Subject: Remote camera head for our rental stock

We rent camera packages to studios and sports productions. We need a robotic pan and tilt head, run over the network, for places where no operator can stand. We would take 200 a year. They get hard use: new crews each week, flight cases and hurried rigging, standing or hanging.

It carries a balanced 12 kg camera, up to 140 mm wide, with its centre of mass 65 to 105 mm above its base. Crews balance it by hand, with at least 35 mm of fore-and-aft adjustment. Our cameras have two 3/8-16 threads in line with the lens, 20 mm apart. Pan must be endless, and tilt at least 150° each way from level. Both run at 180°/s, reached within half a second, with 30 N m in short bursts. Stored positions should repeat within 0.05°. A badly balanced camera must still move. If power fails, a balanced one stays put. A control fault must never wind up the camera's leads.

With its platform level, the head must fit a case space of 360 x 170 x 320 mm high, and weigh under 7.5 kg. Our mounts have a centre hole for a 72 mm spigot, 12 mm deep, and four 1/4-20 screws from below on a 96 mm circle.

Our supplies give 24 V, 29 V at most, and 20 A (480 W). Power, network and HD-SDI connect at the fixed base. The camera needs 12 V at 50 W, and camera and lens need RS-485. Nobody must be able to plug 24 V into a camera. Use is indoors. Our technicians must reach the fuses without taking the housing apart.

We can pay up to €9,000 a head. We assume that you machine and assemble yourselves, and have the usual suppliers of castings, mouldings, extrusions, pressings, printed parts, sheet work, coatings, electronics and drives.

## Design

## What 12 kg asks of two axes

The camera weighs 118 N. Balanced, it asks little of the tilt drive. The hard case is a camera whose mass lies right at the platform, 110 mm from the axis:

- camera: 118 N x 0.110 m = 13.0 N m
- arm and platform: about 0.8 N m
- 180°/s in half a second: an estimated 0.56 kg m² x 6.3 rad/s² = 3.5 N m

That makes about 17 N m. Pan asks about 0.9 kg m² x 6.3 = 5.7 N m.

## Where the camera hangs

| Layout | At the brief's limits | Verdict |
|---|---|---|
| Tilting table under the camera | Mass at least 41 + 105 = 146 mm above the axis: 17 N m at 90° before it accelerates, and it falls when power goes | out |
| Two-armed yoke over an upright pan drive | Drive to 177 mm, platform and slide down to 130 mm under the axis, hub 41 mm above it: 348 mm high | over 320 |
| L-shaped arm beside one housing | Pan drive stands beside the camera: 289 mm high, 326 mm wide | chosen |

The price is an offset: the camera's centre lies 174 mm from the pan axis. It therefore travels round a circle as it pans, and puts 118 x 0.174 = 20.5 N m on the pan bearing.

Crews rig in a hurry, and they also unscrew the platform. Screws alone would leave nothing to catch a hanging head or its camera, so each has a 12 mm eye for a safety wire. The head's is a steel plate on the drum, which rests on the flange when the wire pulls; the camera's is in a lug of the arm, beside the platform. A 4 mm wire breaks at about 9 kN: over the 2 x 6 x 10 mm beside the arm's eye, that is 75 MPa. The head's 4 mm plate and its two M5 screws have yet to be worked out for this pull.

## One drive, used twice

A worm wheel of 41 mm radius with 0.05 mm of play gives 0.07°, more than the whole allowance. A strain wave reducer avoids that play. A motor in line with it would close the bore that the pan leads need, so the motor stands 59.5 mm aside on a toothed belt. Tilt doesn't need the bore, but takes the same drive: the price favours one set of drive parts, bought and stocked in pairs.

- **Ratio:** 40/24 x 80 = 133. The motor's 4,000 rpm gives 30 rpm, or 180°/s.
- **Torque:** 0.22 N m x 133 x 0.65 = 19 N m rated, and 30 N m at 8 A. The reducer is rated at 22 and 43 N m.
- **Bearing:** the reducer's crossed rollers take 60 N m of moment. The camera puts 20.5 N m on pan's, or 24 N m if it is unbalanced and tilted to 90°, and 12 N m on tilt's.
- **Zero:** the encoders count from power-up, so each axis has a slotted optical switch and a 26° vane.

## Plates that carry, covers that brace

Two 10 mm plates form an L, and each takes one complete drive, built up on the bench. Six M4 screws join them. The camera's 13.9 N m about the joint, over 4.5 mm, puts about 0.5 kN on each.

The side plate is pocketed behind the servo amplifiers to a 3 mm floor with two 7 mm ribs. There 13 N m over 360 mm³ gives 36 MPa. Strength is ample, as 6061-T6 yields at about 240 MPa, but without covers the plate would bend about 0.13° at this pocket alone. The two covers are therefore structural: screwed to both plates and to each other, they close the box.

They are sand-cast. Tools for die-cast or moulded covers would have only 200 heads a year to pay for them. Both covers have the same deep recess. The front one holds the access panel; in the rear one the camera's sockets stay within the housing's depth of 148 mm.

## Endless pan and its leads

The pan reducer's output is screwed to the fixed drum, so the motor travels with the housing. A 26-way slip ring hangs in the drum: ten 2 A ways for each pole, four for Ethernet, two for video. Both axes at peak draw 16 A, and camera and logic about 3.6 A, which leaves only 0.4 A of the 20 A.

The leads rise through the reducer's hollow shaft, which spins at up to 2,400 rpm. A fixed-to-housing acetal tube, 14.5 mm in a 16 mm bore, keeps them off it and turns the slip ring's rotor by a fork.

The 24 V inlet is a keyed twist-lock socket, so its lead's plug fits no camera's XLR. A 60 W converter feeds the camera's own outlet. The emergency switch has to be in the supply line, so each head needs a 20 A lead that has one, which isn't in the model yet.

## Keeping the tilt from winding up its leads

The controller stops at 170°. At 172° a steel post on the reducer meets a steel dog that floats between two rubber buffers in the arm's hub. This costs no width: it lies in the hub, the reducer's flange and the 4 mm gap between them. Peak torque puts 30 / 0.036 = 0.83 kN on the post. In the dog's tooth, 0.83 kN x 3.75 mm / 8.8 mm³ gives about 350 MPa; quenched and tempered 42CrMo4 yields at 650 or more.

With a balanced camera, whose inertia brings the axis to about 0.41 kg m², a coast from full speed carries ½ x 0.41 x 3.14² = 2.0 J. A buffer of 24.7 x 11.5 x 8 mm should take about 2.6 J over its 14° of travel, which is still to be tested.

## Balancing by hand

The arm has five rows of holes, 12.5 mm apart, which set the platform 110 to 60 mm under the axis. Height is then right within 6.25 mm, or 0.74 N m. The two captive camera screws share a slot with 64 mm of travel; 20 mm apart, they leave 44 mm. At the arm's weakest row, 10.1 N m over about 380 mm³ gives 27 MPa.

## Materials and processes

| Pieces | Material | Process, and what it asks |
|---|---|---|
| Base flange, drum | 6061-T6 | turned, then milled and drilled |
| Floor and side plate, arm, platform, slide | 6061-T6 | milled from plate; on floor and side plate, reducer bore, face and threads in one set-up |
| Connector box, lid, vanes, sensor housings, motor brackets | 6061-T6 | milled; inside corners rounded for the cutter |
| Covers | A356 | sand-cast, 3.5 mm walls, 1° draft, joints milled |
| Panels, board carrier, tube bridge | 5052-H32 | laser-cut; carrier folded |
| Safety eye | stainless 304 | laser-cut, the eye's edges bevelled |
| Belt guards | PA12 | sintered powder, no tool |
| Guide tube | acetal | turned |
| Camera screws | stainless 303 | turned, socket broached |
| Stop post, dog | 42CrMo4 | turned; milled |
| Buffers | NBR | laser-cut sheet |
| Controller, amplifiers, inlet board | FR4 | assembled boards |

Reducers, motors, belts, pulleys, slip ring, converter, switches, fuse and connectors are bought.

## Building and opening it

The pan drive goes on the floor plate, then the drum with its connector box and safety eye, the slip ring and the guide tube. The side plate follows with its own drive and amplifiers, then the carrier and controller. Flange and lid close the base; covers, panels and the arm come last.

The service fuses are on the controller, behind five screws. The 20 A fuse plugs into the inlet board from below: with the head off its mount, four screws free the connector box's lid, and the fuse pulls out. To tension the belts, the front cover comes off first; with its leads unplugged and their tie cut, the carrier then lifts away on four screws.

## Check against the brief

| Target | Verdict |
|---|---|
| 12 kg, 140 mm wide | met; 81 mm from arm to camera centre, 70 needed |
| Mass 65 to 105 mm high; 35 mm fore and aft | met; within 6.25 mm, and 44 mm |
| Endless pan; tilt 150° | met with a camera that stays within 195 mm of the tilt axis, 170° by control; less with a longer one |
| 180°/s in 0.5 s; 30 N m | speed met by calculation, with 17 N m at most; 30 N m not shown, as 0.352 x 133 x 0.65 = 30.5 N m rests on a guessed efficiency: if a measurement falls short, the motor must be stronger |
| Badly balanced camera moves | met by calculation; 13.8 of 19 N m to hold it and 17 of 30 to accelerate it, if the drive is 65% efficient |
| Repeat within 0.05° | to be tested; one encoder count is 0.00016° |
| Stays put without power | to be tested; gear friction is estimated at 3 N m, against under 2 N m |
| Leads never wound up | missed; the stop holds the motor's peak torque at rest, but a drive that keeps pushing hits metal: 2.0 J + 30 N m x 0.244 rad is at least 9 J, against 2.6. A limit switch just past 170° must cut the tilt drive without the controller's program, and the stop has to be worked out for a badly balanced camera on a runaway motor, which at 29 V turns it at 3.14 x 29/24 = 3.8 rad/s or more: ½ x 0.56 x 3.8² = 4.0 J |
| 360 x 170 x 320 mm | met; 326 x 148 x 289 |
| Under 7.5 kg | to be weighed; budget 6 kg, sum of pieces about 6.7, which leaves 0.8 for tilt brake, limit switch and stronger stop |
| Standing or hanging; mount | met if a hung camera can turn its picture over, as it hangs upside down and tilt ends at 170°, and if a drop test shows that the safety wires in the eyes of drum and arm catch head and camera, as the jerk also goes through the reducers; 72 mm spigot, 11 long, four 1/4-20 on 96 |
| 24 V, 20 A; 12 V, 50 W; signals | 20 A not shown: 19.6 A at peak is partly estimated and leaves the tilt brake 0.4 A, to be checked once it is chosen, so the controller must cap the axes' joint current; converter and boards must be confirmed for 31 V, where the brake chopper cuts in at the latest; 12 V and signals met, with a 60 W converter and two RS-485 ports |
| No 24 V into a camera | met by the keyed plug |
| Indoor use | met as to sealing; the covers have no gaskets. The closed housing's temperature at rated load has to be worked out |
| Hard use | not shown; the mount's and platform's aluminium threads need steel inserts, and the head a drop test in its flight case |
| Fuses in reach | met; service fuses behind the access panel, 20 A fuse behind the connector box's lid, with the head off its mount |
| €9,000 | not costed; served by the shared drive and the sand-cast covers |

Weak spots, all still open:

- There is no brake, so a badly balanced camera can sink when power goes. As the pan motor stands right behind the tilt motor, the brake must go on the free end of the tilt reducer's input shaft: a power-off brake for more than 13.8 / 80 = 0.17 N m, with a release for balancing by hand; its length, weight and current still have to be fitted in.
- A drive that keeps pushing, or a badly balanced camera at full speed, will use up the buffer and reach metal.
- A camera reaching more than 235 mm from the tilt axis meets the mounting surface. A plug in the connector box can come into its way from about 195 mm.
- The camera's own leads loop across the tilt joint outside, where they can snag: the arm needs a clip for them, and the loop a set length.

For the buyer: can the cameras you hang turn their picture over, and do all of them stay within 195 mm of the tilt axis?

The model that follows doesn't yet have the tilt brake, the limit switch, the stronger stop, the steel inserts, the clip for the camera's leads and the supply lead with its emergency switch. All six hold up its release.

design.py (build123d, millimetres) builds the pieces and their assembly, and ends with product, the parts list, where each made piece names the folder of its shop programs. Its other words: bodies: what moves as one, the first standing still; joins: how the copies of a body hold; joints: a tree, each at 0 in the pose drawn; after: joints that move first; holds_by: the pair that keeps a setting, or hand, or load; stops: copies that meet at the end of a range; couples: gears, screws, belts and cables; cables: drawn only; order: each copy with the way it comes from, and how far; show: about six seconds of the product at work; stands: false if it is held, hung or bolted down; mounted: what a wall, door or bench holds; in_place: wound, tied or threaded where it sits; carries: the load of its use; yearly: how many are made in a year; spec: the ratings, loads, sizes and flows of such a product; drives: what moves each axis; tools: tool points with their payload; unit: two parts of one bought reducer or screw. Part 1 of 3:

FILE: design.py
"""Single-sided robotic pan and tilt camera head for a balanced 12 kg camera."""

import math
from functools import cache
from typing import NamedTuple

from build123d import *


UP, DOWN, RIGHT, LEFT, BACKWARD, FORWARD = (0, 0, 1), (0, 0, -1), (1, 0, 0), (-1, 0, 0), (0, 1, 0), (0, -1, 0)
OUTWARD = Rot(0, 180, 0)
ON_FLOOR = (Align.CENTER, Align.CENTER, Align.MIN)
PITCH = {2: 0.4, 3: 0.5, 4: 0.7, 5: 0.8, 6.35: 1.27, 9.525: 0.794}  # metric coarse, 1/4-20 UNC, 3/8-32 UNEF
TAP_DRILL = {2: 1.6, 3: 2.5, 4: 3.3, 5: 4.2, 6.35: 5.1, 9.525: 8.75}
EDGE = 0.5  # chamfer on edges and lead-ins
BEVEL = 1  # chamfer round the arm and round the side plate's outer face
PLAY = 0.03  # taken off each pilot, whose bore is H7


class Holes(NamedTuple):
    """A set of equal holes. A blind one ends in the drill's point."""

    mouths: list
    facing: tuple
    d: float
    depth: float
    kind: str = "plain"  # or "tapped", "reamed"
    blind: bool = False
    bore: tuple = (0, 0)  # counterbore: across, deep
    sink: float = 0  # countersink, across

    @property
    def drill_d(self):
        return TAP_DRILL[self.d] if self.kind == "tapped" else round(self.d - 0.2, 1) if self.kind == "reamed" else self.d

    @property
    def drill_depth(self):
        return self.depth + self.blind * (2 * PITCH[self.d] if self.kind == "tapped" else 0.7 if self.kind == "reamed" else 0)

    def seats(self, lift=0.0):
        """Where the screws' heads bear, or a place that much further out."""
        return [Location(Plane(Vector(m) + Vector(self.facing) * (lift - self.bore[1]), z_dir=self.facing)) for m in self.mouths]


def polar(r, degrees):
    return (r * math.cos(math.radians(degrees)), r * math.sin(math.radians(degrees)))


def circle(d, count, first=0.0):
    return [polar(d / 2, first + 360 * k / count) for k in range(count)]


def paired(*points):
    """Each point and its mirror image across y = 0."""
    return [(p[0], side * p[1], *p[2:]) for p in points for side in (-1, 1)]


def grid(x, y, dx, dy):
    return [(x + i * dx / 2, y + j * dy / 2) for i in (-1, 1) for j in (-1, 1)]


def level(points, z):
    return [(x, y, z) for x, y in points]


def placed(frame, points):
    return [tuple((frame * Pos(*p)).position)[:2] for p in points]


# ---- Axes
PLATE_T = 10  # floor, side plate, arm and platform
FLOOR_Z = 74  # underside of the housing
SIDE_X = -66  # outer face of the side plate
TILT_Z = 246
TILT_POSE = -10
JOINT_GAP = 17  # from a plate to what its reducer carries
# Each drive has its z along the axis into the housing, and its x toward the motor.
PAN = Pos(0, 0, FLOOR_Z)
TILT = Pos(SIDE_X, 0, TILT_Z) * Rot(0, 90, 0)
DRIVES = (PAN, TILT)

# ---- Reducer: hollow strain wave unit, size 17
RATIO = 80
CASE_D, CASE_T = 82, 13
OUTPUT_D, PILOT_DEPTH = 52, 2
OUTPUT_Z = -JOINT_GAP - PILOT_DEPTH
BODY_D, BODY_L = 62, 20
INPUT_D, INPUT_END, HOLLOW_D = 22, 37, 16
CASE_BOLT_R = 36
CASE_BOLTS = circle(2 * CASE_BOLT_R, 8)
CASE_CLOCKING = (22.5, -45)  # where the first bolt lies on the pan and on the tilt reducer
OUTPUT_BOLTS = circle(40, 6)
OUTPUT_DOWEL = [polar(20, 30)]
CASE_HOLES = Holes(level(CASE_BOLTS, -CASE_T), DOWN, 4.5, CASE_T, bore=(7.6, 4.5))
OUTPUT_THREADS = Holes(level(OUTPUT_BOLTS, OUTPUT_Z), DOWN, 5, 11, "tapped", True)
DOWEL_D, DOWEL_L, DOWEL_HOLE = 4, 10, 5.5  # ISO 2338 m6
DOWEL_PRESS, DOWEL_SLIP = 3.98, 4.03

# ---- Headed steel sleeves, as long as the plastic that they pass: a screw tightens on its sleeve and leaves the plastic unstressed
SLEEVE_L, SLEEVE_HOLE, SLEEVE_HEAD, EAR_T, EAR_HOLE, EAR_HEAD = 2.3, 5.5, (8, 1), 2, 3.2, (5.5, 0.5)

# ---- Tilt stop, in the gap between reducer and hub, where no finger fits. A post in place of the case's first screw meets a dog that floats
# between two buffers in the hub, 2 degrees past the controller's limit of 170. The dog reaches round one of the hub's notches, with a paddle
# in a pocket on each side of it. One paddle presses its buffer until the other meets the end of its pocket
STOP_POST_D, STOP_H, STOP_TOOTH = 6, 3.5, 4
STOP_THREAD, STOP_SHANK, STOP_THREAD_L, STOP_KEY = 4, 16, 11, (3, 2.5)
TILT_STOP = 180 - math.degrees(math.asin((STOP_POST_D + STOP_TOOTH) / 2 / CASE_BOLT_R))  # each way from level
DOG_ANGLE = CASE_CLOCKING[1] + 180  # the tooth lies opposite the post when the platform is level
STOP_IN, STOP_NECK, STOP_OUT, STOP_DEPTH = 27.5, 32, 39, 8  # radii of the pockets and of the groove that joins them, and their depth
STOP_CORNER, PADDLE_CORNER, BUFFER_NOSE, DOG_LEAD_IN = 3, 2, 1, 0.4
POCKET_START, POCKET_END, DOG_TRAVEL, PADDLE_SPAN, BUFFER_SQUEEZE, CREST_END, LIP_SLOT_END = 15, 75, 14, 4, 0.5, 12, 22  # degrees, each way from the tooth
PADDLE_BACK = POCKET_START + DOG_TRAVEL
PADDLE_FACE = PADDLE_BACK + PADDLE_SPAN
DOG_PLAY, DOG_GAP = 0.1, 0.2  # at its flanks; along the axis
TOOTH_R, LIP_R, LIP_W, LIP_SLOT_W, LIP_SLOT_DEPTH = 37.5, 24.5, 6, 6.5, 4
DOG_T, DOG_H, TOOTH_Z = STOP_DEPTH - DOG_GAP, STOP_DEPTH + STOP_H, STOP_DEPTH + DOG_GAP
LIP_Z, LIP_TOP = STOP_DEPTH - LIP_SLOT_DEPTH + DOG_GAP, STOP_DEPTH - PILOT_DEPTH - DOG_GAP

# ---- Belt stage (HTD 3M) and motor
BELT_PITCH, BELT_LENGTH, BELT_W, BELT_BACK = 3, 216, 6, 1.2
MOTOR_TEETH, INPUT_TEETH = 24, 40
MOTOR_X = 59.5  # centre distance of this belt
PULLEY_Z, PULLEY_W, HUB_L = 21, 10, 6
MOTOR_Z = 37
MOTOR_D, MOTOR_L, ENCODER_L = 40, 56, 10
MOTOR_PILOT, SHAFT_D, SHAFT_L, FLAT = 22, 6, 21, 0.5
MOTOR_BOLTS = circle(31, 4, 45)
MOTOR_LEAD, ENCODER_LEAD = (MOTOR_D / 2 + 2, 0, 48), (MOTOR_D / 2 + 2, 0, 61)
BRACKET_L, BRACKET_W, BRACKET_H, BRACKET_TOP = 38, 57, MOTOR_Z - PLATE_T, 5
BRACKET_CHANNEL, BRACKET_WINDOW, BELT_TAKE_UP, BRACKET_SLOT = 37, 12, 3, 5.2
BRACKET_BOLTS = grid(0, 0, 24, 47)
BRACKET_MOTOR_HOLES = Holes(level(MOTOR_BOLTS, BRACKET_H - BRACKET_TOP), DOWN, 3.4, BRACKET_TOP, sink=6.72)
# A guard closes each drive from the input pulley to the motor bracket.
HOOD_R, HOOD_LEAN, HOOD_END, HOOD_WALL, HOOD_ROOF = 22, 8, MOTOR_X - BRACKET_L / 2 - BELT_TAKE_UP / 2, 1.6, INPUT_END + 1
HOOD_BOLTS, HOOD_BOSS_D, HOOD_SHELF_Z, HOOD_SHELF_T = paired((8, 36.5)), 12, BODY_L + 0.5, 2.5
HOOD_HOLES = Holes(level(HOOD_BOLTS, HOOD_SHELF_Z + HOOD_SHELF_T), UP, SLEEVE_HOLE, HOOD_SHELF_Z + HOOD_SHELF_T - PLATE_T, bore=(9, HOOD_SHELF_Z + HOOD_SHELF_T - PLATE_T - SLEEVE_L))

# ---- Home sensor and vane
VANE_IN, POST_OUT, VANE_OUT, VANE_SPAN = 42.5, 50.5, 59, (-13, 13)
POST_H, VANE_T = 7.5, 2.5
PAN_VANE_ANGLE, TILT_SENSOR_ANGLE = 208, -50
# The tilt axis has the same short vane, covered by the arm. It darkens its sensor from -37 to -63 degrees of tilt. Homing creeps toward it
# from the last stored angle, at reduced current, and turns back if it meets the stop first
VANE_BOLT_R = 47
VANE_BOLTS = paired(polar(VANE_BOLT_R, 5))
VANE_HOLES = Holes(level(VANE_BOLTS, POST_H + VANE_T), UP, 3.4, POST_H + VANE_T, sink=6.72)
GUARD_IN, GUARD_H = 51.5, 16
GUARD_CORNERS = [(40, 21), (75.5, 21, 3), (90.5, 7, 3)]
GAP_R, GAP_TOP, GAP_W = 60.5, 6, 4.5  # the slot that the vane sweeps
FORK_W, EAR_W = 6, 7.6
FORK_POCKET, EAR_POCKET = (72, 14.5, FORK_W + 0.2), (86, 5, EAR_W + 0.4)  # outer end, depth and width; their flanks keep the sensor from turning
SENSOR_LEAD_X, SENSOR_LEAD_D, LEAD_HOLE = 81, 2, 7  # the hole passes the lead's plug and takes a split bush, which grips the lead
GUARD_BOLTS = paired((70, 14))
GUARD_HOLES = Holes(level(GUARD_BOLTS, -GUARD_H), DOWN, 3.4, GUARD_H, bore=(6, 3.5))
GUARD_THREAD = Holes([(75.5, 0, -EAR_POCKET[1])], UP, 2, 4.5, "tapped", True)

# ---- Base
SPIGOT_D, SPIGOT_H = 72, 11
FLANGE_D, FLANGE_T = 116, 6.5
FLANGE_TOP = SPIGOT_H + FLANGE_T
DRUM_D, DRUM_TOP = 88, FLOOR_Z - JOINT_GAP
DRUM_BORE, DRUM_ROOF = 51, 49.5
ROOF_T = DRUM_TOP - PILOT_DEPTH - DRUM_ROOF
WELL_D, WELL_Z, REGISTER_H = 46, 2, 2  # the slip ring's leads turn in the well
FLUTE_D, FLUTE_EDGE = 12, 2.5
FLUTES = [polar(46, -135 + 30 * k) for k in range(10)]
WINDOW_W, WINDOW_TOP = 16, 36  # cable way from box to drum
DRUM_BOLTS, DRUM_DOWEL = circle(60, 6, 30), [(31, 0)]
# Capsule slip ring with 26 ways of 2 A: ten for each pole, four for Ethernet and two for video. Its body grows by 1.15 a way
RING_BOLTS, RING_D, RING_BORE = circle(34.9, 3, 90), 22.1, 22.25
RING_FLANGE_D, RING_FLANGE_T, RING_BODY_L, RING_COLLAR_L, ROTOR_D, ROTOR_END = 44.5, SLEEVE_L, 37.4, 5.1, 7.9, 17.3
BOX_SCREW_Z, BOX_SCREW_Y, BOX_WALL_X = 43, 7, -49  # a key reaches these screws through the sockets' holes
FLANGE_HOLES = Holes(level(DRUM_BOLTS, 0), DOWN, 5.5, FLANGE_TOP, bore=(9.5, 8))
FLANGE_DOWEL_HOLE = Holes(level(DRUM_DOWEL, FLANGE_TOP), UP, DOWEL_SLIP, DOWEL_HOLE, "reamed", True)
# Mounting face: four 1/4-20 UNC on a 96 circle; the flutes clear the screws' tips
MOUNT_THREADS = Holes(level(circle(96, 4, 45), FLANGE_TOP), UP, 6.35, FLANGE_T, "tapped")
DRUM_FOOT_THREADS = Holes(level(DRUM_BOLTS, FLANGE_TOP), DOWN, 5, 12, "tapped", True)
DRUM_FOOT_DOWEL = Holes(level(DRUM_DOWEL, FLANGE_TOP), DOWN, DOWEL_PRESS, DOWEL_HOLE, "reamed", True)
DRUM_OUTPUT_HOLES = Holes(level(OUTPUT_BOLTS, DRUM_ROOF), DOWN, 5.5, ROOF_T, bore=(10, 3))
DRUM_TOP_DOWEL = Holes(level(OUTPUT_DOWEL, DRUM_TOP - PILOT_DEPTH), UP, DOWEL_PRESS, ROOF_T, "reamed")
DRUM_RING_THREADS = Holes(level(RING_BOLTS, DRUM_TOP - PILOT_DEPTH), UP, 3, ROOF_T, "tapped")
DRUM_BOX_THREADS = Holes(paired((-DRUM_D / 2, BOX_SCREW_Y, BOX_SCREW_Z)), LEFT, 4, 9, "tapped", True)
DRUM_POCKETS = [(33, a) for a in (60, 120, 240, 300)]  # lightening slots: radius, angle
DRUM_POCKET_W, DRUM_POCKET_SPAN, DRUM_POCKET_DEPTH = 9, 24, 30
# The head's safety wire goes through a steel plate on a flat of the drum. The plate ends just over the flange, and rests on it when the wire pulls
EYE_X, EYE_T, EYE_D, EYE_AT, EYE_BOLTS = 41, 4, 12, (30, 37), [(0, 29), (0, 43)]
EYE_FROM, EYE_TO = (-7, FLANGE_TOP + 0.2), (42, 48.5)  # y and z of the plate's corners
EYE = Location(Plane((EYE_X, 0, 0), x_dir=BACKWARD, z_dir=RIGHT))
EYE_HOLES = Holes(level(EYE_BOLTS, EYE_T), UP, 5.5, EYE_T)
DRUM_EYE_THREADS = Holes([(EYE_X, *at) for at in EYE_BOLTS], RIGHT, 5, 9, "tapped", True)

# ---- Connector box
NOSE, CHEEK, HORN = (-92.5, 33), (-43.5, 57), (-33.5, 18)  # the nose is as wide as its two sockets need
BOX_CORNERS = [HORN, (*CHEEK, 8), (*NOSE, 3)]
LID_Z, LID_TOP, LID_STEP_X, LID_STEP_Z = 15.5, 19.5, -69, 22
# The lid seats on one level, which takes all its screws; its raised nose stays clear of the box's step
LID_GAP = 0.3
LID_SHOULDER_X, LID_NOSE_Z = LID_STEP_X - LID_GAP, LID_STEP_Z - LID_GAP
# The lid carries nothing. It ends outside the flange, and the box's sole covers the flange
LID_RELIEF_D, SOLE_D, SOLE_Z = FLANGE_D + 1, FLANGE_D + 0.4, FLANGE_TOP + 0.3
BOX_ROOF = DRUM_TOP - 2.5
# Power inlet and network socket stand side by side on the inlet board, and are screwed to the inside of the nose
SOCKET_Y, SOCKET_Z, BOX_WALL, SOCKET_DEPTH = 13.5, 38.5, 4, 24
SOCKET_X, NOSE_RECESS = NOSE[0] + BOX_WALL, (56, 30.6, 1.7)  # the recess sinks the sockets' screws
BOX_ROOM = [(BOX_WALL_X, 15, 8), (-41, 32, 4.5), (-43, 41, 4.5), (-58, 41, 8), (-70, 31, 8), (SOCKET_X, 31, 4.5)]
D_HOLE, D_FLANGE, D_BOLTS = 24, (31, 26, 2.5), [(-12, -9.5), (12, 9.5)]  # D-size panel cut-out, its long side along x
BNC_D, BNC_FLAT, BNC_THREAD_L, BNC_Z = 9.525, 4.05, 10, 42  # 3/8-32 UNEF bulkhead thread with a flat
CHEEK_WAY = Vector(NOSE[0] - CHEEK[0], NOSE[1] - CHEEK[1]).normalized()
CHEEK_FACING = (CHEEK_WAY.Y, -CHEEK_WAY.X, 0)
VIDEO_SOCKET = Location(Plane((*CHEEK, BNC_Z), x_dir=CHEEK_WAY, z_dir=CHEEK_FACING)) * Pos(17, 0)
NOSE_FACE = Location(Plane((NOSE[0], 0, SOCKET_Z), x_dir=FORWARD, z_dir=LEFT))
POWER_SOCKET, NETWORK_SOCKET = (Location(Plane((SOCKET_X, side * SOCKET_Y, SOCKET_Z), x_dir=UP, z_dir=LEFT)) for side in (1, -1))
LID_BOLTS = paired((-65, 41), (-47.5, 46.5))
BOX_HOLES = Holes(paired((BOX_WALL_X, BOX_SCREW_Y, BOX_SCREW_Z)), LEFT, 4.5, 6)
BOX_LID_THREADS = Holes(level(LID_BOLTS, LID_TOP), DOWN, 3, 9, "tapped", True)
BOX_VANE_THREADS = Holes(level(placed(Rot(0, 0, PAN_VANE_ANGLE), VANE_BOLTS), DRUM_TOP), UP, 3, 7, "tapped", True)
BOX_SOCKET_HOLES = Holes([(at * Pos(*p, BOX_WALL - NOSE_RECESS[2])).position for at in (POWER_SOCKET, NETWORK_SOCKET) for p in D_BOLTS], LEFT, 3.4, BOX_WALL - NOSE_RECESS[2])
BOX_VIDEO_THREAD = Holes([VIDEO_SOCKET.position], CHEEK_FACING, BNC_D, 14, "tapped")
LID_HOLES = Holes(level(LID_BOLTS, LID_Z), DOWN, 3.4, LID_TOP - LID_Z, sink=6.72)

# ---- Housing
INNER_X, FLOOR_TOP = SIDE_X + PLATE_T, FLOOR_Z + PLATE_T
BACK_X, TOP_Z, CORNER_R, BLEND_R = 94, 286, 36, 12
HALF_W = 74
SHOULDER_Z, SHOULDER_SLOPE = 206, 1 / 2
TAPER_X, TAPER_SLOPE = 12, 1 / 4
HUMP_X, HUMP_W, HUMP_Z, HUMP_R, HUMP_BLEND = -39.5, 42, 289, 4, 4
NECK_Z = SHOULDER_Z + (HALF_W - HUMP_W) / SHOULDER_SLOPE
WALL, DRAFT, BOSS_D, BOSS_L = 3.5, 1, 11, 13
PANEL_AT, PANEL_W, PANEL_H, PANEL_R, PANEL_GAP = (41, 172), 81, 150, 6, 0.5
PANEL_T, SOCKET_PANEL_T = 2, 3
RECESS_Y, RECESS_DRAFT, RECESS_RIM, PANEL_SEAT = 48, 12, 2.5, 1.5
FRAME_T, FRAME_W = 4.5, 8  # the ledge under a panel
PANEL_BOLTS = grid(0, 0, 73, 142) + [(36.5, 0)]
CORNER_BOLT = polar(CORNER_R - 5, 60)
COVER_BOLTS = [(-30, TOP_Z - 5), (27.5, TOP_Z - 5), (BACK_X - CORNER_R + CORNER_BOLT[0], TOP_Z - CORNER_R + CORNER_BOLT[1]), *((BACK_X - 5.5, 110 + 62.5 * k) for k in range(3))]
COVER_SEATS, NOTCH_W = (27, 42), 8  # from the seam to the heads of the upper and of the back screws
SIDE_BOLTS = [(68, 100), (68, 166), (34, 280)]  # y and z of the screws from side plate to cover
FLOOR_BOLTS = [(-28, 68), (60, 40)]  # x and y of the screws from floor to cover
JOINT_BOLTS, JOINT_DOWELS = (-60, -36, -12, 12, 36, 60), (-48, 48)  # y along the floor's edge
POCKET_DEPTH = 7
# A cover lies with x as in the product, y up and z out from the seam.
COVER = Rot(90, 0, 0)
COVER_HOLES = [Holes(level(bolts, z), UP, 4.5, z) for bolts, z in zip((COVER_BOLTS[:3], COVER_BOLTS[3:]), COVER_SEATS)]
COVER_SEAM_THREADS = Holes(level(COVER_BOLTS, 0), DOWN, 4, 10, "tapped", True)
COVER_SIDE_THREADS = Holes([(INNER_X, z, y) for y, z in SIDE_BOLTS], LEFT, 4, 8, "tapped", True)
COVER_FLOOR_THREADS = Holes([(x, FLOOR_TOP, y) for x, y in FLOOR_BOLTS], FORWARD, 4, 8, "tapped", True)
COVER_PANEL_THREADS = Holes(level(placed(Pos(*PANEL_AT), PANEL_BOLTS), RECESS_Y), UP, 3, FRAME_T, "tapped")
ACCESS_PANEL = COVER * Pos(*PANEL_AT, RECESS_Y)
SOCKET_PANEL = COVER * Pos(*PANEL_AT, -RECESS_Y - SOCKET_PANEL_T)  # its z points into the housing
CAMERA_POWER_AT, CAMERA_VIDEO_AT, LENS_SOCKETS_AT = (0, 48), (22, 20), [(-22, 20), (0, 20)]
LENS_D = 10  # M10 x 0.75
CONVERTER_AT, CONVERTER_SIZE, CONVERTER_BOLTS = (-12, -30), (25.5, 51, 11), [(0, -30), (0, 30)]
SOCKET_PANEL_THREADS = Holes(level(placed(Pos(*CAMERA_POWER_AT) * OUTWARD, D_BOLTS) + placed(Pos(*CONVERTER_AT), CONVERTER_BOLTS), 0), DOWN, 3, SOCKET_PANEL_T, "tapped")
SOCKET_PANEL_HOLES = Holes(level(PANEL_BOLTS, 0), DOWN, 3.4, SOCKET_PANEL_T)

# ---- Boards, their carrier and the cable guide
BOARD_T, BOARD_HOLE, PIN_HOLE = 1.6, 3.2, 1.7
AMPLIFIER_SIZE, AMPLIFIER_BOLTS = (56, 68), grid(0, 0, 48, 60)
AMPLIFIER_AT = paired((TILT_Z - 130, 30))[::-1]  # pan, then tilt
AMPLIFIER_FRAMES = [Pos(*at, PLATE_T) * Rot(0, 0, 90) for at in AMPLIFIER_AT]
PAD_AT, PAD_SIZE, PAD_T = (0, -17), (38, 14), 1
BAY_SIZE, BAY_WINGS, BAY_LAND = (50, 134), (72, 39), 16
CONTROLLER_AT, CONTROLLER_SIZE, CONTROLLER_BOLTS = (39, 180), (74, 112), grid(0, 0, 66, 104)
SHEET_T, BEND_R, CARRIER_Y, STANDOFF_L, STANDOFF_D = 3, 4, 22, 8, 4.2
CONTROLLER = COVER * Pos(*CONTROLLER_AT, CARRIER_Y + STANDOFF_L)
WEB_X, WEB_Z, WEB_WINDOW = (-2, 80), (120, 240), (46, 80)
LEG_X, STRAP_Z, TAB_L, TAB_BOLTS, TAB_HOLE = (24, 38), (208, 223), 29, (37.5, 46), 4.5
SHELF_Z, SHELF_W, SHELF_L, SHELF_HEAD = 256, 10, 22, (16, 5)  # a T-shaped tab, to which the connector panel's leads are tied
TIE_Y, TIE_BAND, TIE_HEAD, THIN_LEAD_D = -7, (2.5, 1), 4.5, 2.6
FOOT_BOLTS = [(sum(LEG_X) / 2, -y) for y in TAB_BOLTS]
STRAP_BOLTS = [(TILT_Z - sum(STRAP_Z) / 2, -y) for y in TAB_BOLTS]
PILLAR_R, PILLAR_L, BRIDGE_ANGLE, BRIDGE_T, BRIDGE_END_D = 38, 30, 45, 3, 12
BRIDGE = Pos(0, 0, FLOOR_TOP + PILLAR_L) * Rot(0, 0, BRIDGE_ANGLE)
TUBE_D, TUBE_BORE, TUBE_L, TUBE_FLANGE_D, TUBE_FLANGE_T, TUBE_MOUTH = 14.5, 11.5, 58.5, 30, 3, 1.5  # the bore passes the slip ring's three plugs, one after another
FORK_SLOT, FORK_DEPTH, FORK_FLARE, TUBE_BOLTS = 2.5, 7, 2, circle(22, 2)
TUBE_HOLES = Holes(level(TUBE_BOLTS, TUBE_FLANGE_T), UP, 3.4, TUBE_FLANGE_T)
BRIDGE_THREADS = Holes(level(TUBE_BOLTS, BRIDGE_T), UP, 3, BRIDGE_T, "tapped")
# Connector series: pitch, the plug's rear face above its seat, and where that seat lies in a side-entry header.
SERIES = {"XT30": (5, 17.5, (0, -2.4, 2.6)), "VH": (3.96, 16.5, (0, -2.5, 4.8)), "GH": (1.25, 7.3, (0, 1.6, 2.15))}
XT30_BODY, XT30_NOSE, XT30_PIN, XT30_TOP, XT30_FLOOR = (10.2, 5.2), (8.8, 3.8), 2, 10.7, 4.5
THROUGH_PINS = {**dict.fromkeys(("supply", "slip ring"), ("XT30", 2)), **dict.fromkeys(("power", "pan power", "tilt power", "camera power"), ("VH", 2)), "motor": ("VH", 3)}
# The inlet board stands upright behind its sockets. Its plugs point down, at the lid's opening.
INLET, INLET_SIZE = Location(Plane((SOCKET_X + SOCKET_DEPTH, 0, SOCKET_Z), x_dir=BACKWARD, z_dir=RIGHT)), (62, 30)
INLET_HEADERS = {"slip ring": Pos(0, 11.5), "network": Pos(-SOCKET_Y, -3.5)}
# Pins of the two sockets, in the socket's frame, and their holes.
POWER_PINS, POWER_PIN_HOLE = [(0, 6), (-6, 0)], 2.2  # plus, minus
NETWORK_PINS, NETWORK_PIN_HOLE = [(2.5 + 2.54 * (k % 2), 1.27 * (k - 3.5)) for k in range(8)], 0.9
SOCKET_PADS = {name: (placed(INLET.inverse() * at, pins), d) for name, at, pins, d in (
    ("Power inlet", POWER_SOCKET, POWER_PINS, POWER_PIN_HOLE), ("Network socket", NETWORK_SOCKET, NETWORK_PINS, NETWORK_PIN_HOLE))}
# The 20 A fuse also plugs in from below, beside the network plug.
FUSE_AT, FUSE_PINS = (-25, -6.5), [(-4, 1), (4, 1)]
FUSE_PADS = placed(Pos(*FUSE_AT), FUSE_PINS)
AMPLIFIER_HEADERS = {"power": Pos(-20, -1), "motor": Pos(0, -1), "bus": Pos(-10, 29), "encoder": Pos(9, 29)}
TO_LEFT, TO_TOP = Rot(0, 0, -90), Rot(0, 0, 180)
CONTROLLER_HEADERS = {
    "supply": Pos(-23.5, -41) * TO_LEFT, "pan power": Pos(-23, -29) * TO_LEFT, "tilt power": Pos(-23, -18.5) * TO_LEFT, "camera power": Pos(-19, 42) * TO_TOP,
    "pan bus": Pos(-33.5, 8) * TO_LEFT, "tilt bus": Pos(-33.5, 21) * TO_LEFT, "lens": Pos(0, 52.5) * TO_TOP, "serial": Pos(16, 52.5) * TO_TOP,
    "network": Pos(-33.5, -4) * TO_LEFT, "pan home": Pos(20, -52.5), "tilt home": Pos(-33.5, 33) * TO_LEFT,
}

# ---- Holes of floor and side plate
CASE_THREADS = [Holes(level(placed(Rot(0, 0, angle), CASE_BOLTS), 0), DOWN, 4, PLATE_T, "tapped") for angle in CASE_CLOCKING]
HOOD_THREADS = Holes(level(HOOD_BOLTS, PLATE_T), UP, 3, 5.5, "tapped", True)
BRACKET_THREADS = Holes(level(placed(Pos(MOTOR_X, 0), BRACKET_BOLTS), PLATE_T), UP, 4, PLATE_T, "tapped")
FLOOR_HOLES = {
    "reducer threads": CASE_THREADS[0],
    "bracket threads": BRACKET_THREADS,
    "pillar and carrier threads": Holes(level(circle(2 * PILLAR_R, 2, BRIDGE_ANGLE) + FOOT_BOLTS, PLATE_T), UP, 4, PLATE_T, "tapped"),
    "sensor threads": Holes(level(GUARD_BOLTS, 0), DOWN, 3, PLATE_T, "tapped"),
    "sensor lead's hole": Holes([(SENSOR_LEAD_X, 0, PLATE_T)], UP, LEAD_HOLE, PLATE_T),
}
FLOOR_COVER_HOLES = Holes(level(paired(*FLOOR_BOLTS), 0), DOWN, 4.5, PLATE_T, bore=(7.6, 4.5))
FLOOR_EDGE_THREADS = Holes([(INNER_X, y, PLATE_T / 2) for y in JOINT_BOLTS], LEFT, 4, 12, "tapped", True)
FLOOR_EDGE_DOWELS = Holes([(INNER_X, y, PLATE_T / 2) for y in JOINT_DOWELS], LEFT, DOWEL_PRESS, DOWEL_HOLE, "reamed", True)
TILT_SENSOR, JOINT_X = Rot(0, 0, TILT_SENSOR_ANGLE), TILT_Z - FLOOR_Z - PLATE_T / 2
SIDE_HOLES = {
    "reducer threads": CASE_THREADS[1],
    "bracket threads": BRACKET_THREADS,
    "carrier threads": Holes(level(STRAP_BOLTS, PLATE_T), UP, 4, PLATE_T, "tapped"),
    "sensor threads": Holes(level(placed(TILT_SENSOR, GUARD_BOLTS), 0), DOWN, 3, PLATE_T, "tapped"),
    "sensor lead's hole": Holes(level(placed(TILT_SENSOR, [(SENSOR_LEAD_X, 0)]), PLATE_T), UP, LEAD_HOLE, PLATE_T),
}
SIDE_DOWEL_HOLES = Holes([(JOINT_X, y, PLATE_T) for y in JOINT_DOWELS], UP, DOWEL_SLIP, DOWEL_HOLE, "reamed", True)
SIDE_AMPLIFIER_THREADS = Holes(level([p for f in AMPLIFIER_FRAMES for p in placed(f, AMPLIFIER_BOLTS)], PLATE_T), UP, 3, 5.5, "tapped", True)
SIDE_JOINT_HOLES = Holes([(JOINT_X, y, 0) for y in JOINT_BOLTS], DOWN, 4.5, PLATE_T, bore=(7.6, 4.5))
SIDE_COVER_HOLES = Holes(level(paired(*((TILT_Z - z, y) for y, z in SIDE_BOLTS)), 0), DOWN, 4.5, PLATE_T, bore=(7.6, 4.5))

# ---- Arm and platform
HUB_D, NOTCH_D, NOTCH_R, NOTCH_ANGLES = 82, 10, 38.5, (50, 130, 230, 310)
DROP = 110  # from the tilt axis to the platform's top
WAIST, FOOT_W = (48, 22), 100
# The camera's safety wire goes through a lug beside the platform, outside the sensor housing's reach
ARM_EYE, ARM_LUG = (108, 60), [(92, 42, 6), (98, 72, 6), (DROP + PLATE_T, 72, 6)]
# The platform goes on at five heights, 110 to 60 under the axis, to balance cameras whose centre of mass lies 60 to 120 above their base
ARM_BOLTS, ARM_DOWELS, ROW_PITCH = (-22, -6, 6, 22), (-14, 14), 12.5
ARM_ROWS = [DROP + PLATE_T / 2 - ROW_PITCH * k for k in range(5)]
ARM = TILT * Rot(0, 0, TILT_POSE) * Pos(0, 0, -JOINT_GAP - PLATE_T)
ARM_OUTPUT_HOLES = Holes(level(OUTPUT_BOLTS, 0), DOWN, 5.5, PLATE_T - PILOT_DEPTH, bore=(9.5, 5))
ARM_DOWEL_HOLE = Holes(level(OUTPUT_DOWEL, PLATE_T - PILOT_DEPTH), UP, DOWEL_PRESS, DOWEL_HOLE, "reamed", True)
ARM_VANE_THREADS = Holes(level(VANE_BOLTS, PLATE_T), UP, 3, 7, "tapped", True)
ARM_FOOT_HOLES = Holes([(ARM_ROWS[0], y, PLATE_T) for y in ARM_BOLTS], UP, 5.5, PLATE_T)
ARM_ROW_HOLES = Holes([(x, y, PLATE_T) for x in ARM_ROWS[1:] for y in ARM_BOLTS], UP, 5.5, PLATE_T, bore=(10, 3))  # sunk heads pass the sensor housing
ARM_FOOT_DOWELS = Holes([(x, y, 0) for x in ARM_ROWS for y in ARM_DOWELS], DOWN, DOWEL_SLIP, DOWEL_HOLE, "reamed", True)
PLATFORM = Pos(SIDE_X - JOINT_GAP - PLATE_T, 0, TILT_Z) * Rot(TILT_POSE, 0, 0) * Pos(0, 0, -DROP)
PLATFORM_L, CAMERA_X = 138, -81
QUARTER_SLOT = (-104, 7, 40)  # the second slot takes 1/4-20 screws
PLATFORM_POCKET = (-46, 30, 70)
SLIDE_L, SLIDE_W, SLIDE_R, SCALLOP_D, SCALLOP_DEPTH = 139, 92, 7, 170, 7
SLIDE_POCKET, SLIDE_WEB = (-83, 76, 78), 3.5
GROOVES, GROOVE_W, GROOVE_L = (-36, -12, 12, 36), 14, 41
SLIDE_BOLTS = [(-22, y) for y in GROOVES] + paired((-112, 31))
SLIDE = PLATFORM * Pos(0, 0, -PLATE_T)
PLATFORM_EDGE_THREADS = [Holes([(-83 + side * x, y * FOOT_W / 2, -PLATE_T / 2) for x in (10, 20, 50) for side in (-1, 1)], (0, y, 0), 5, 8, "tapped", True) for y in (-1, 1)]
PLATFORM_END_THREADS = Holes([(0, y, -PLATE_T / 2) for y in ARM_BOLTS], RIGHT, 5, 15, "tapped", True)
PLATFORM_DOWELS = Holes([(0, y, -PLATE_T / 2) for y in ARM_DOWELS], RIGHT, DOWEL_PRESS, DOWEL_HOLE, "reamed", True)
PLATFORM_SLIDE_THREADS = Holes(level(SLIDE_BOLTS, -PLATE_T), DOWN, 5, PLATE_T, "tapped")
SLIDE_EDGE_THREADS = Holes([(x, -SLIDE_W / 2, -3.5) for x in (-104.5, -45)], FORWARD, 3, 4, "tapped", True)
SLIDE_HOLES = Holes(level(SLIDE_BOLTS, -SLIDE_WEB), DOWN, 5.5, SLIDE_WEB)
# Camera screws: 3/8-16 UNC (ISO 1222), two in line with the lens so that the camera can't swivel; tight, they stand 5 out of the platform
CAMERA_THREAD, CAMERA_PITCH, CAMERA_PROUD, CAMERA_TIP = 9.525, 25.4 / 16, 5, 1
CAMERA_HEAD, CAMERA_SCREWS_Y = (14, 5), (-31, -16)
KEY_FLATS, KEY_DEPTH, KEY_PILOT, KEY_PILOT_DEPTH = 5, 3, 5.1, 3.5  # hexagon socket
CAMERA_SHANK = PLATE_T + CAMERA_PROUD
# A loose screw drops on its waist until its thread rests on the slot's ledge and its tip lies under the platform's top
CAMERA_WAIST, CAMERA_DROP, LEDGE_T = 7.3, CAMERA_PROUD + 0.5, 4
WAIST_L, WAIST_SLOT_W, THREAD_SLOT_W, HEAD_SLOT_W = LEDGE_T + CAMERA_DROP, 7.5, 9.7, 16
CAMERA_TRAVEL = (SLIDE_POCKET[2] - CAMERA_HEAD[0]) / 2
KEYHOLE_Y = CAMERA_TRAVEL + 6  # the screws enter the platform here; the slide then keeps their heads from it


# ================================================================ Features

def outline(corners):
    """A sketch through corners (x, y) or (x, y, radius)."""
    points = [c[:2] for c in corners]
    turn = sum(a[0] * b[1] - b[0] * a[1] for a, b in zip(points, points[1:] + points[:1]))
    with BuildSketch() as sketch:
        Polygon(*(points if turn > 0 else points[::-1]), align=None)
        for x, y, radius in (c for c in corners if len(c) == 3):
            fillet(sketch.vertices().sort_by_distance((x, y, 0))[0], radius)
    return sketch.sketch


def symmetric(half):
    """The outline whose upper half has these corners."""
    return outline(half + [(c[0], -c[1], *c[2:]) for c in half[::-1]])


def oblong(at, width, height, radius):
    with BuildSketch() as sketch:
        with Locations(at):
            RectangleRounded(width, height, radius)
    return sketch.sketch


def slots(points, travel, width, angle=0):
    with BuildSketch() as sketch:
        with Locations(*points):
            SlotCenterToCenter(travel, width, rotation=angle)
    return sketch.sketch


def discs(points, d):
    with BuildSketch() as sketch:
        with Locations(*points):
            Circle(d / 2)
    return sketch.sketch


def prism(sketch, z0, z1, mode=Mode.ADD):
    return extrude(Plane.XY.offset(z0) * sketch, z1 - z0, dir=UP, mode=mode)


def block(x0, x1, y0, y1, z0, z1, mode=Mode.ADD):
    with Locations((x0, y0, z0)):
        Box(x1 - x0, y1 - y0, z1 - z0, align=Align.MIN, mode=mode)


def rod(d, z0, z1, mode=Mode.ADD):
    with Locations((0, 0, z0)):
        Cylinder(d / 2, z1 - z0, align=ON_FLOOR, mode=mode)


def turned(profile, mode=Mode.ADD):
    """Revolves a profile of (diameter, z) about the z axis."""
    return revolve(Plane.XZ * outline([(d / 2, z) for d, z in profile]), Axis.Z, mode=mode)


def drill(*sets):
    for holes in sets:
        mouth, core = holes.bore[0] or holes.sink or holes.d, holes.drill_d if holes.blind else holes.d
        profile = [(0, 0), (mouth, 0)]
        if holes.bore[0]:
            profile += [(mouth, -holes.bore[1]), (holes.d, -holes.bore[1])]
        if holes.sink:
            profile += [(holes.d, (holes.d - mouth) / 2)]
        profile += [(holes.d, -holes.depth)]
        if core < holes.d:
            profile += [(core, -holes.depth), (core, -holes.drill_depth)]
        profile += [(0, -holes.drill_depth - 0.18 * core * holes.blind)]
        cutter = turned(profile, Mode.PRIVATE)
        with Locations(*holes.seats(holes.bore[1])):
            add(cutter, mode=Mode.SUBTRACT)


def rim(part, z):
    """The outer edges of the largest face at that height."""
    return part.faces().filter_by(Plane.XY).filter_by_position(Axis.Z, z - 0.01, z + 0.01).sort_by(SortBy.AREA)[-1].outer_wire().edges()


def hole_rims(part):
    """The edges of the holes in a plate's two faces."""
    return [e for f in part.faces().filter_by(Plane.XY) for w in f.inner_wires() for e in w.edges()]


def seat(d, mouth, bottom):
    """A bore with a lead-in at its mouth."""
    turned([(0, mouth), (d + 2 * EDGE, mouth), (d, mouth + math.copysign(EDGE, bottom - mouth)), (d, bottom), (0, bottom)], Mode.SUBTRACT)


# ================================================================ Base

def make_base_flange():
    top = FLANGE_TOP + REGISTER_H
    with BuildPart() as flange:
        rod(SPIGOT_D, 0, SPIGOT_H)
        rod(FLANGE_D, SPIGOT_H, FLANGE_TOP)
        rod(DRUM_BORE - PLAY, FLANGE_TOP, top)
        chamfer(rim(flange, 0) + rim(flange, SPIGOT_H) + rim(flange, FLANGE_TOP) + rim(flange, top), EDGE)
        seat(WELL_D, top, WELL_Z)
        drill(FLANGE_HOLES, FLANGE_DOWEL_HOLE, MOUNT_THREADS)
    return flange.part


def drum_pockets():
    with BuildSketch() as sketch:
        for radius, angle in DRUM_POCKETS:
            SlotArc(Edge.make_circle(radius, start_angle=angle - DRUM_POCKET_SPAN / 2, end_angle=angle + DRUM_POCKET_SPAN / 2), DRUM_POCKET_W)
    return sketch.sketch


def drum_outline():
    with BuildSketch() as sketch:
        Circle(DRUM_D / 2)
        add(discs(FLUTES, FLUTE_D), mode=Mode.SUBTRACT)
        fillet([v for v in sketch.vertices() if math.hypot(v.X, v.Y) > DRUM_D / 2 - 0.01 and abs(v.Y) > 1], FLUTE_EDGE)
    return sketch.sketch


def make_base_drum():
    with BuildPart() as drum:
        prism(drum_outline(), FLANGE_TOP, DRUM_TOP)
        chamfer(rim(drum, DRUM_TOP), EDGE)
        seat(DRUM_BORE, FLANGE_TOP, DRUM_ROOF)
        seat(OUTPUT_D, DRUM_TOP, DRUM_TOP - PILOT_DEPTH)
        seat(RING_BORE, DRUM_ROOF, DRUM_TOP)
        prism(drum_pockets(), FLANGE_TOP, FLANGE_TOP + DRUM_POCKET_DEPTH, Mode.SUBTRACT)
        block(-DRUM_D, 0, -WINDOW_W / 2, WINDOW_W / 2, FLANGE_TOP, WINDOW_TOP, Mode.SUBTRACT)
        block(EYE_X, DRUM_D, -DRUM_D, DRUM_D, FLANGE_TOP, DRUM_TOP, Mode.SUBTRACT)
        drill(DRUM_FOOT_THREADS, DRUM_FOOT_DOWEL, DRUM_OUTPUT_HOLES, DRUM_TOP_DOWEL, DRUM_RING_THREADS, DRUM_BOX_THREADS, DRUM_EYE_THREADS)
    return drum.part


def box_outline():
    with BuildSketch() as sketch:
        add(symmetric(BOX_CORNERS))
        Circle(DRUM_D / 2, mode=Mode.SUBTRACT)
        fillet(sketch.vertices().group_by(Axis.X)[-1], 1)
    return sketch.sketch


def socket_recess():
    return NOSE_FACE * oblong((0, 0), *NOSE_RECESS[:2], 3.5)


def box_sole():
    with BuildSketch() as sketch:
        add(box_outline())
        Circle(SOLE_D / 2, mode=Mode.INTERSECT)
    return sketch.sketch


def make_connector_box():
    with BuildPart() as box:
        prism(box_outline(), LID_TOP, DRUM_TOP)
        prism(box_sole(), SOLE_Z, LID_TOP)
        chamfer(rim(box, DRUM_TOP), EDGE)
        block(NOSE[0], LID_STEP_X, -FLANGE_D, FLANGE_D, LID_TOP, LID_STEP_Z, Mode.SUBTRACT)
        prism(symmetric(BOX_ROOM), SOLE_Z, BOX_ROOF, Mode.SUBTRACT)
        block(BOX_WALL_X - 1, 0, -WINDOW_W / 2, WINDOW_W / 2, SOLE_Z, WINDOW_TOP, Mode.SUBTRACT)
        extrude(socket_recess(), -NOSE_RECESS[2], mode=Mode.SUBTRACT)
        with Locations(POWER_SOCKET, NETWORK_SOCKET):
            rod(D_HOLE, 0, BOX_WALL, Mode.SUBTRACT)
        drill(BOX_HOLES, BOX_LID_THREADS, BOX_VANE_THREADS, BOX_SOCKET_HOLES, BOX_VIDEO_THREAD)
    return box.part


def lid_outline():
    with BuildSketch() as sketch:
        add(box_outline())
        Circle(LID_RELIEF_D / 2, mode=Mode.SUBTRACT)
        fillet([v for v in sketch.vertices() if abs(math.hypot(v.X, v.Y) - LID_RELIEF_D / 2) < 0.01 and abs(v.Y) > 1], 1)
    return sketch.sketch


def make_box_lid():
    with BuildPart() as lid:
        prism(lid_outline(), LID_Z, LID_NOSE_Z)
        chamfer(rim(lid, LID_Z), EDGE)
        block(LID_SHOULDER_X, 0, -FLANGE_D, FLANGE_D, LID_TOP, LID_NOSE_Z, Mode.SUBTRACT)
        drill(LID_HOLES)
    return lid.part


def eye_blank():
    (y0, z0), (y1, z1) = EYE_FROM, EYE_TO
    with BuildSketch() as sketch:
        add(oblong(((y0 + y1) / 2, (z0 + z1) / 2), y1 - y0, z1 - z0, 5))
        add(discs([EYE_AT], EYE_D), mode=Mode.SUBTRACT)
    return sketch.sketch


def make_safety_eye():
    with BuildPart() as eye:
        prism(eye_blank(), 0, EYE_T)
        chamfer(hole_rims(eye), BEVEL)
        drill(EYE_HOLES)
    return eye.part


# ================================================================ Home sensing

def vane_outline(reach):
    with BuildSketch() as sketch:
        Polygon((0, 0), *(polar(2 * VANE_OUT, angle) for angle in VANE_SPAN), align=None)
        Circle(reach, mode=Mode.INTERSECT)
        Circle(VANE_IN, mode=Mode.SUBTRACT)
    return sketch.sketch


def make_home_vane():
    with BuildPart() as flag:
        prism(vane_outline(POST_OUT), 0, POST_H)
        prism(vane_outline(VANE_OUT), POST_H, POST_H + VANE_T)
        drill(VANE_HOLES)
    return flag.part


def guard_outline():
    with BuildSketch() as sketch:
        add(symmetric(GUARD_CORNERS))
        Circle(GUARD_IN, mode=Mode.SUBTRACT)
    return sketch.sketch


def guard_pocket(end, width):
    start = GUARD_IN - width
    return slots([((start + end) / 2, 0)], end - start - width, width)


def make_sensor_housing():
    with BuildPart() as guard:
        prism(guard_outline(), -GUARD_H, 0)
        rod(2 * GAP_R, -GAP_TOP - GAP_W, -GAP_TOP, Mode.SUBTRACT)
        for end, depth, width in (FORK_POCKET, EAR_POCKET):
            prism(guard_pocket(end, width), -depth, 0, Mode.SUBTRACT)
        drill(GUARD_HOLES, GUARD_THREAD)
    return guard.part


# ================================================================ Frame

def floor_outline():
    back = HALF_W - (BACK_X - TAPER_X) * TAPER_SLOPE
    return symmetric([(INNER_X, HALF_W), (TAPER_X, HALF_W, BLEND_R), (BACK_X, back, BLEND_R)])


def floor_pockets():
    """Lightening pockets beside the pan reducer and under the motor."""
    with BuildSketch() as sketch:
        add(outline([(-38, 27, 4.5), (-17, 47, 12), (20, 47, 4.5), (20, 66, 4.5), (-16, 66, 4.5), (-24, 58, 8), (-38, 58, 4.5)]))
        mirror(about=Plane.XZ)
        add(oblong((MOTOR_X - 5, 0), 22, 26, 5))
    return sketch.sketch


def make_floor_plate():
    with BuildPart() as floor:
        prism(floor_outline(), 0, PLATE_T)
        chamfer(rim(floor, 0), EDGE)
        seat(BODY_D, 0, PLATE_T)
        prism(floor_pockets(), PLATE_T - POCKET_DEPTH, PLATE_T, Mode.SUBTRACT)
        drill(*FLOOR_HOLES.values(), HOOD_THREADS, FLOOR_COVER_HOLES, FLOOR_EDGE_THREADS, FLOOR_EDGE_DOWELS)
    return floor.part


def side_outline():
    corners = [(HUMP_Z, HUMP_W, HUMP_R), (NECK_Z, HUMP_W, BLEND_R), (SHOULDER_Z, HALF_W, BLEND_R), (FLOOR_Z, HALF_W)]
    return symmetric([(TILT_Z - z, *rest) for z, *rest in corners])


def amplifier_bay():
    """A shallow step under the amplifiers, where their pads pass the heat into the plate."""
    with BuildSketch() as sketch:
        add(oblong((AMPLIFIER_AT[0][0], 0), *BAY_SIZE, 4.5))
        for at in AMPLIFIER_AT:
            add(oblong(at, *BAY_WINGS, 4.5))
    return sketch.sketch


def side_pockets():
    """Pockets behind the amplifiers and under the motor."""
    with BuildSketch() as sketch:
        add(oblong((AMPLIFIER_AT[0][0] - BAY_LAND / 2, 0), BAY_SIZE[0] - BAY_LAND, BAY_SIZE[1], 4.5))
        add(oblong((MOTOR_X + 3, 0), 34, 30, 5))
        add(outline([(22, 42, 4.5), (42, 34, 4.5), (72, 34, 4.5), (72, 66, 4.5), (42, 66, 8), (22, 56, 4.5)]))
    return sketch.sketch


def make_side_plate():
    with BuildPart() as plate:
        prism(side_outline(), 0, PLATE_T)
        chamfer(rim(plate, 0), BEVEL)
        seat(BODY_D, 0, PLATE_T)
        prism(side_pockets(), PLATE_T - POCKET_DEPTH, PLATE_T, Mode.SUBTRACT)
        prism(amplifier_bay(), PLATE_T - PAD_T, PLATE_T, Mode.SUBTRACT)
        drill(*SIDE_HOLES.values(), HOOD_THREADS, SIDE_DOWEL_HOLES, SIDE_AMPLIFIER_THREADS, SIDE_JOINT_HOLES, SIDE_COVER_HOLES)
    return plate.part


def bracket_outline():
    return oblong((0, 0), BRACKET_L, BRACKET_W, 3)


def make_motor_bracket():
    under = BRACKET_H - BRACKET_TOP
    with BuildPart() as bracket:
        prism(bracket_outline(), 0, BRACKET_H)
        block(-BRACKET_L, BRACKET_L, -BRACKET_CHANNEL / 2, BRACKET_CHANNEL / 2, 0, under, Mode.SUBTRACT)
        block(-BRACKET_WINDOW / 2, BRACKET_WINDOW / 2, -BRACKET_W, BRACKET_W, 0, under, Mode.SUBTRACT)
        seat(MOTOR_PILOT, BRACKET_H, under)
        prism(slots(BRACKET_BOLTS, BELT_TAKE_UP, BRACKET_SLOT), 0, BRACKET_H, Mode.SUBTRACT)
        drill(BRACKET_MOTOR_HOLES)
    return bracket.part


def hood_outline(radius, end):
    """Round the input pulley and along the belt."""
    x, y = polar(radius, 90 - HOOD_LEAN)
    tip = y - (end - x) * math.tan(math.radians(HOOD_LEAN))
    with BuildSketch() as sketch:
        with BuildLine():
            ThreePointArc((x, y), (-radius, 0), (x, -y))
            Polyline((x, -y), (end, -tip), (end, tip), (x, y))
        make_face()
    return sketch.sketch

def make_belt_guard():
    """Keeps the harness off pulley and belt; the pan drive's guide tube passes its roof."""
    shelf_top, top, (x, y) = HOOD_SHELF_Z + HOOD_SHELF_T, HOOD_ROOF + HOOD_WALL, HOOD_BOLTS[1]
    with BuildPart() as hood:
        prism(hood_outline(HOOD_R + HOOD_WALL, HOOD_END), PLATE_T, top)
        fillet([e for e in rim(hood, top) if e.center().X < HOOD_END - 1], HOOD_WALL)
        prism(slots([(x, 0)], 2 * y, HOOD_BOSS_D, 90), HOOD_SHELF_Z, shelf_top)
        prism(discs(HOOD_BOLTS, HOOD_BOSS_D), PLATE_T, shelf_top)
        prism(hood_outline(HOOD_R, MOTOR_X), PLATE_T, HOOD_ROOF, Mode.SUBTRACT)
        rod(BODY_D + 1, PLATE_T, HOOD_SHELF_Z, Mode.SUBTRACT)
        prism(discs([(MOTOR_X, 0)], MOTOR_D + BELT_TAKE_UP + 1), HOOD_ROOF, top, Mode.SUBTRACT)
        rod(TUBE_D + 1, HOOD_ROOF, top, Mode.SUBTRACT)
        drill(HOOD_HOLES)
    return hood.part


# ================================================================ Covers

OVERRUN = 8  # the cast shell runs this far past its milled seam face
CAST_R = 2.5


def cover_form(wall):
    """The skin of half the housing, or the room that lies a wall inside it."""
    left, low, back, top, wide = INNER_X - 2 * BLEND_R, FLOOR_TOP - 2 * BLEND_R, BACK_X - wall, TOP_Z - wall, HALF_W - wall
    lean = OVERRUN * math.tan(math.radians(DRAFT))
    with BuildPart() as form:
        extrude(Plane.XY.offset(-OVERRUN) * outline([(left, low), (back + lean, low), (back + lean, top + lean, CORNER_R - wall), (left, top + lean)]), wide + OVERRUN, taper=DRAFT)
        split(bisect_by=Plane((0, SHOULDER_Z, HALF_W), z_dir=(0, SHOULDER_SLOPE, 1)).offset(-wall), keep=Keep.BOTTOM)
        split(bisect_by=Plane((TAPER_X, 0, HALF_W), z_dir=(TAPER_SLOPE, 0, 1)).offset(-wall), keep=Keep.BOTTOM)
        fillet([e for e in form.edges() if e.center().X > left + 3 and e.center().Y > low + 3 and e.bounding_box().min.Z > 0], BLEND_R - wall)
    return form.part


def hump():
    """The step round the top of the tilt reducer."""
    lean, left, low = OVERRUN * math.tan(math.radians(DRAFT)), INNER_X - 2 * BLEND_R, NECK_Z - 8
    with BuildPart() as step:
        extrude(Plane.XY.offset(-OVERRUN) * outline([(left, low), (HUMP_X + lean, low), (HUMP_X + lean, HUMP_Z + 3 * lean), (left, HUMP_Z + 3 * lean)]), HUMP_W + OVERRUN, taper=DRAFT)
        fillet([e for e in step.edges() if e.center().X > left + 3 and e.center().Y > low + 3 and e.center().Z > 0], HUMP_R)
    return step.part


def recess(wall, floor):
    """The drafted well of a panel, grown by a wall."""
    height = HALF_W + 2 - floor
    grow = PANEL_GAP + wall + (HALF_W + 2 - RECESS_Y) * math.tan(math.radians(RECESS_DRAFT))
    mouth = oblong(PANEL_AT, PANEL_W + 2 * grow, PANEL_H + 2 * grow, PANEL_R + grow)
    return extrude(Plane.XY.offset(HALF_W + 2) * mouth, -height, taper=RECESS_DRAFT, mode=Mode.PRIVATE)


def cover_window(stock=0.0):
    return oblong(PANEL_AT, PANEL_W - 2 * (FRAME_W + stock), PANEL_H - 2 * (FRAME_W + stock), 8)


def panel_seat():
    return oblong(PANEL_AT, PANEL_W + 2 * PANEL_GAP, PANEL_H + 2 * PANEL_GAP, PANEL_R + PANEL_GAP)


def to_wall(x, y):
    """The way from a seam screw to the nearest wall."""
    return Vector(max(x - BACK_X + CORNER_R, 0), max(y - TOP_Z + CORNER_R, 0)).normalized()


def outward_slot(x, y, width):
    way = to_wall(x, y)
    return slots([Vector(x, y) + way * 4], 8, width, math.degrees(math.atan2(way.Y, way.X)))


def boss_root(room):
    """The edges where a boss runs into the wall."""
    inside = lambda at: at.Z > 0.1 - OVERRUN and at.X > INNER_X - 2 * BLEND_R + 2 and at.Y > FLOOR_TOP - 2 * BLEND_R + 2
    return [e for e in room.edges(Select.NEW) if inside(e.center())]


@cache
def cover_room():
    """What the sand fills inside a cover."""
    with BuildPart() as room:
        add(cover_form(WALL))
        for x, y in COVER_BOLTS:
            extrude(Plane.XY.offset(-OVERRUN - 1) * outward_slot(x, y, BOSS_D), HALF_W + OVERRUN, taper=-DRAFT, mode=Mode.SUBTRACT)
            fillet(boss_root(room), CAST_R)
        for y, z in SIDE_BOLTS:
            foot = oblong((INNER_X - 15, z + 4 * (z > NECK_Z)), 2 * (BOSS_L + 15), BOSS_D + 8 * (z > NECK_Z), 3)
            extrude(Plane.XY.offset(y - BOSS_D / 2) * foot, 25, taper=-3 * DRAFT, mode=Mode.SUBTRACT)
            if z < NECK_Z:
                fillet(boss_root(room), CAST_R)
        for x, y in FLOOR_BOLTS:
            extrude(Plane.XY.offset(y - BOSS_D / 2) * oblong((x, FLOOR_TOP - 15), BOSS_D, 2 * (BOSS_L + 15), 3), 35, taper=-3 * DRAFT, mode=Mode.SUBTRACT)
            fillet(boss_root(room), CAST_R)
        add(recess(WALL, RECESS_Y - FRAME_T), mode=Mode.SUBTRACT)
        # The ledge runs on into the back wall, so that the core has no thin fin there.
        extrude(Plane.XY.offset(RECESS_Y - FRAME_T) * oblong((BACK_X, PANEL_AT[1]), PANEL_W / 2, PANEL_H, CAST_R), 20, taper=-RECESS_DRAFT, mode=Mode.SUBTRACT)
    return room.part


@cache
def cover_skin():
    """The outside of a cover as cast, running past the faces that are milled."""
    floor = RECESS_Y + PANEL_SEAT
    with BuildPart() as skin:
        add(cover_form(0))
        add(recess(0, floor), mode=Mode.SUBTRACT)
        well = skin.faces().filter_by(Plane.XY).filter_by_position(Axis.Z, floor - 0.01, floor + 0.01)[0]
        walls = [f for f in skin.faces(Select.LAST) if not f.is_same(well)]
        sides = [e for f in walls for e in f.edges()]
        fillet([e for e in sides if e.center().Z > floor + 0.1 and sum(e.is_same(other) for other in sides) == 1], RECESS_RIM)
        fillet(skin.faces().filter_by(Plane.XY).filter_by_position(Axis.Z, floor - 0.01, floor + 0.01)[0].edges(), CAST_R)
        add(hump())
        fillet([e for e in skin.edges(Select.NEW) if e.center().Z > 0.1 - OVERRUN and e.center().X > INNER_X - 2 * BLEND_R + EDGE], HUMP_BLEND)
    return skin.part


@cache
def cover_body():
    with BuildPart() as cover:
        add(cover_skin())
        add(cover_room(), mode=Mode.SUBTRACT)
        block(INNER_X, BACK_X + 1, FLOOR_TOP, HUMP_Z + 1, 0, HALF_W + 1, Mode.INTERSECT)
        prism(panel_seat(), RECESS_Y, RECESS_Y + PANEL_SEAT + CAST_R, Mode.SUBTRACT)
        prism(cover_window(), RECESS_Y - FRAME_T, RECESS_Y, Mode.SUBTRACT)
        drill(COVER_SIDE_THREADS, COVER_FLOOR_THREADS, COVER_PANEL_THREADS)
    return cover.part


def make_front_cover():
    with BuildPart() as cover:
        add(cover_body())
        for x, y, z in (mouth for holes in COVER_HOLES for mouth in holes.mouths):
            prism(outward_slot(x, y, NOTCH_W), z, HALF_W, Mode.SUBTRACT)
        drill(*COVER_HOLES)
    return cover.part


def make_rear_cover():
    """The front cover's mirror image, tapped for the seam screws."""
    with BuildPart() as cover:
        add(cover_body())
        drill(COVER_SEAM_THREADS)
        mirror(about=Plane.XY, mode=Mode.REPLACE)
    return cover.part


def access_panel_blank():
    with BuildSketch() as sketch:
        RectangleRounded(PANEL_W, PANEL_H, PANEL_R)
        add(discs(PANEL_BOLTS, 3.4), mode=Mode.SUBTRACT)
    return sketch.sketch


def make_access_panel():
    with BuildPart() as panel:
        prism(access_panel_blank(), 0, PANEL_T)
        chamfer(rim(panel, PANEL_T), EDGE)
    return panel.part


def video_cut_out():
    """The BNC socket's D-hole, whose flat takes the plug's twist."""
    with BuildSketch() as sketch:
        Circle(BNC_D / 2 + 0.15)
        with Locations((0, BNC_FLAT + 0.15)):
            Rectangle(BNC_D, BNC_D, align=(Align.CENTER, Align.MIN), mode=Mode.SUBTRACT)
    return Pos(*CAMERA_VIDEO_AT) * sketch.sketch


def socket_panel_blank():
    with BuildSketch() as sketch:
        RectangleRounded(PANEL_W, PANEL_H, PANEL_R)
        add(discs([CAMERA_POWER_AT], D_HOLE), mode=Mode.SUBTRACT)
        add(discs(LENS_SOCKETS_AT, LENS_D + 0.3), mode=Mode.SUBTRACT)
        add(video_cut_out(), mode=Mode.SUBTRACT)
    return sketch.sketch
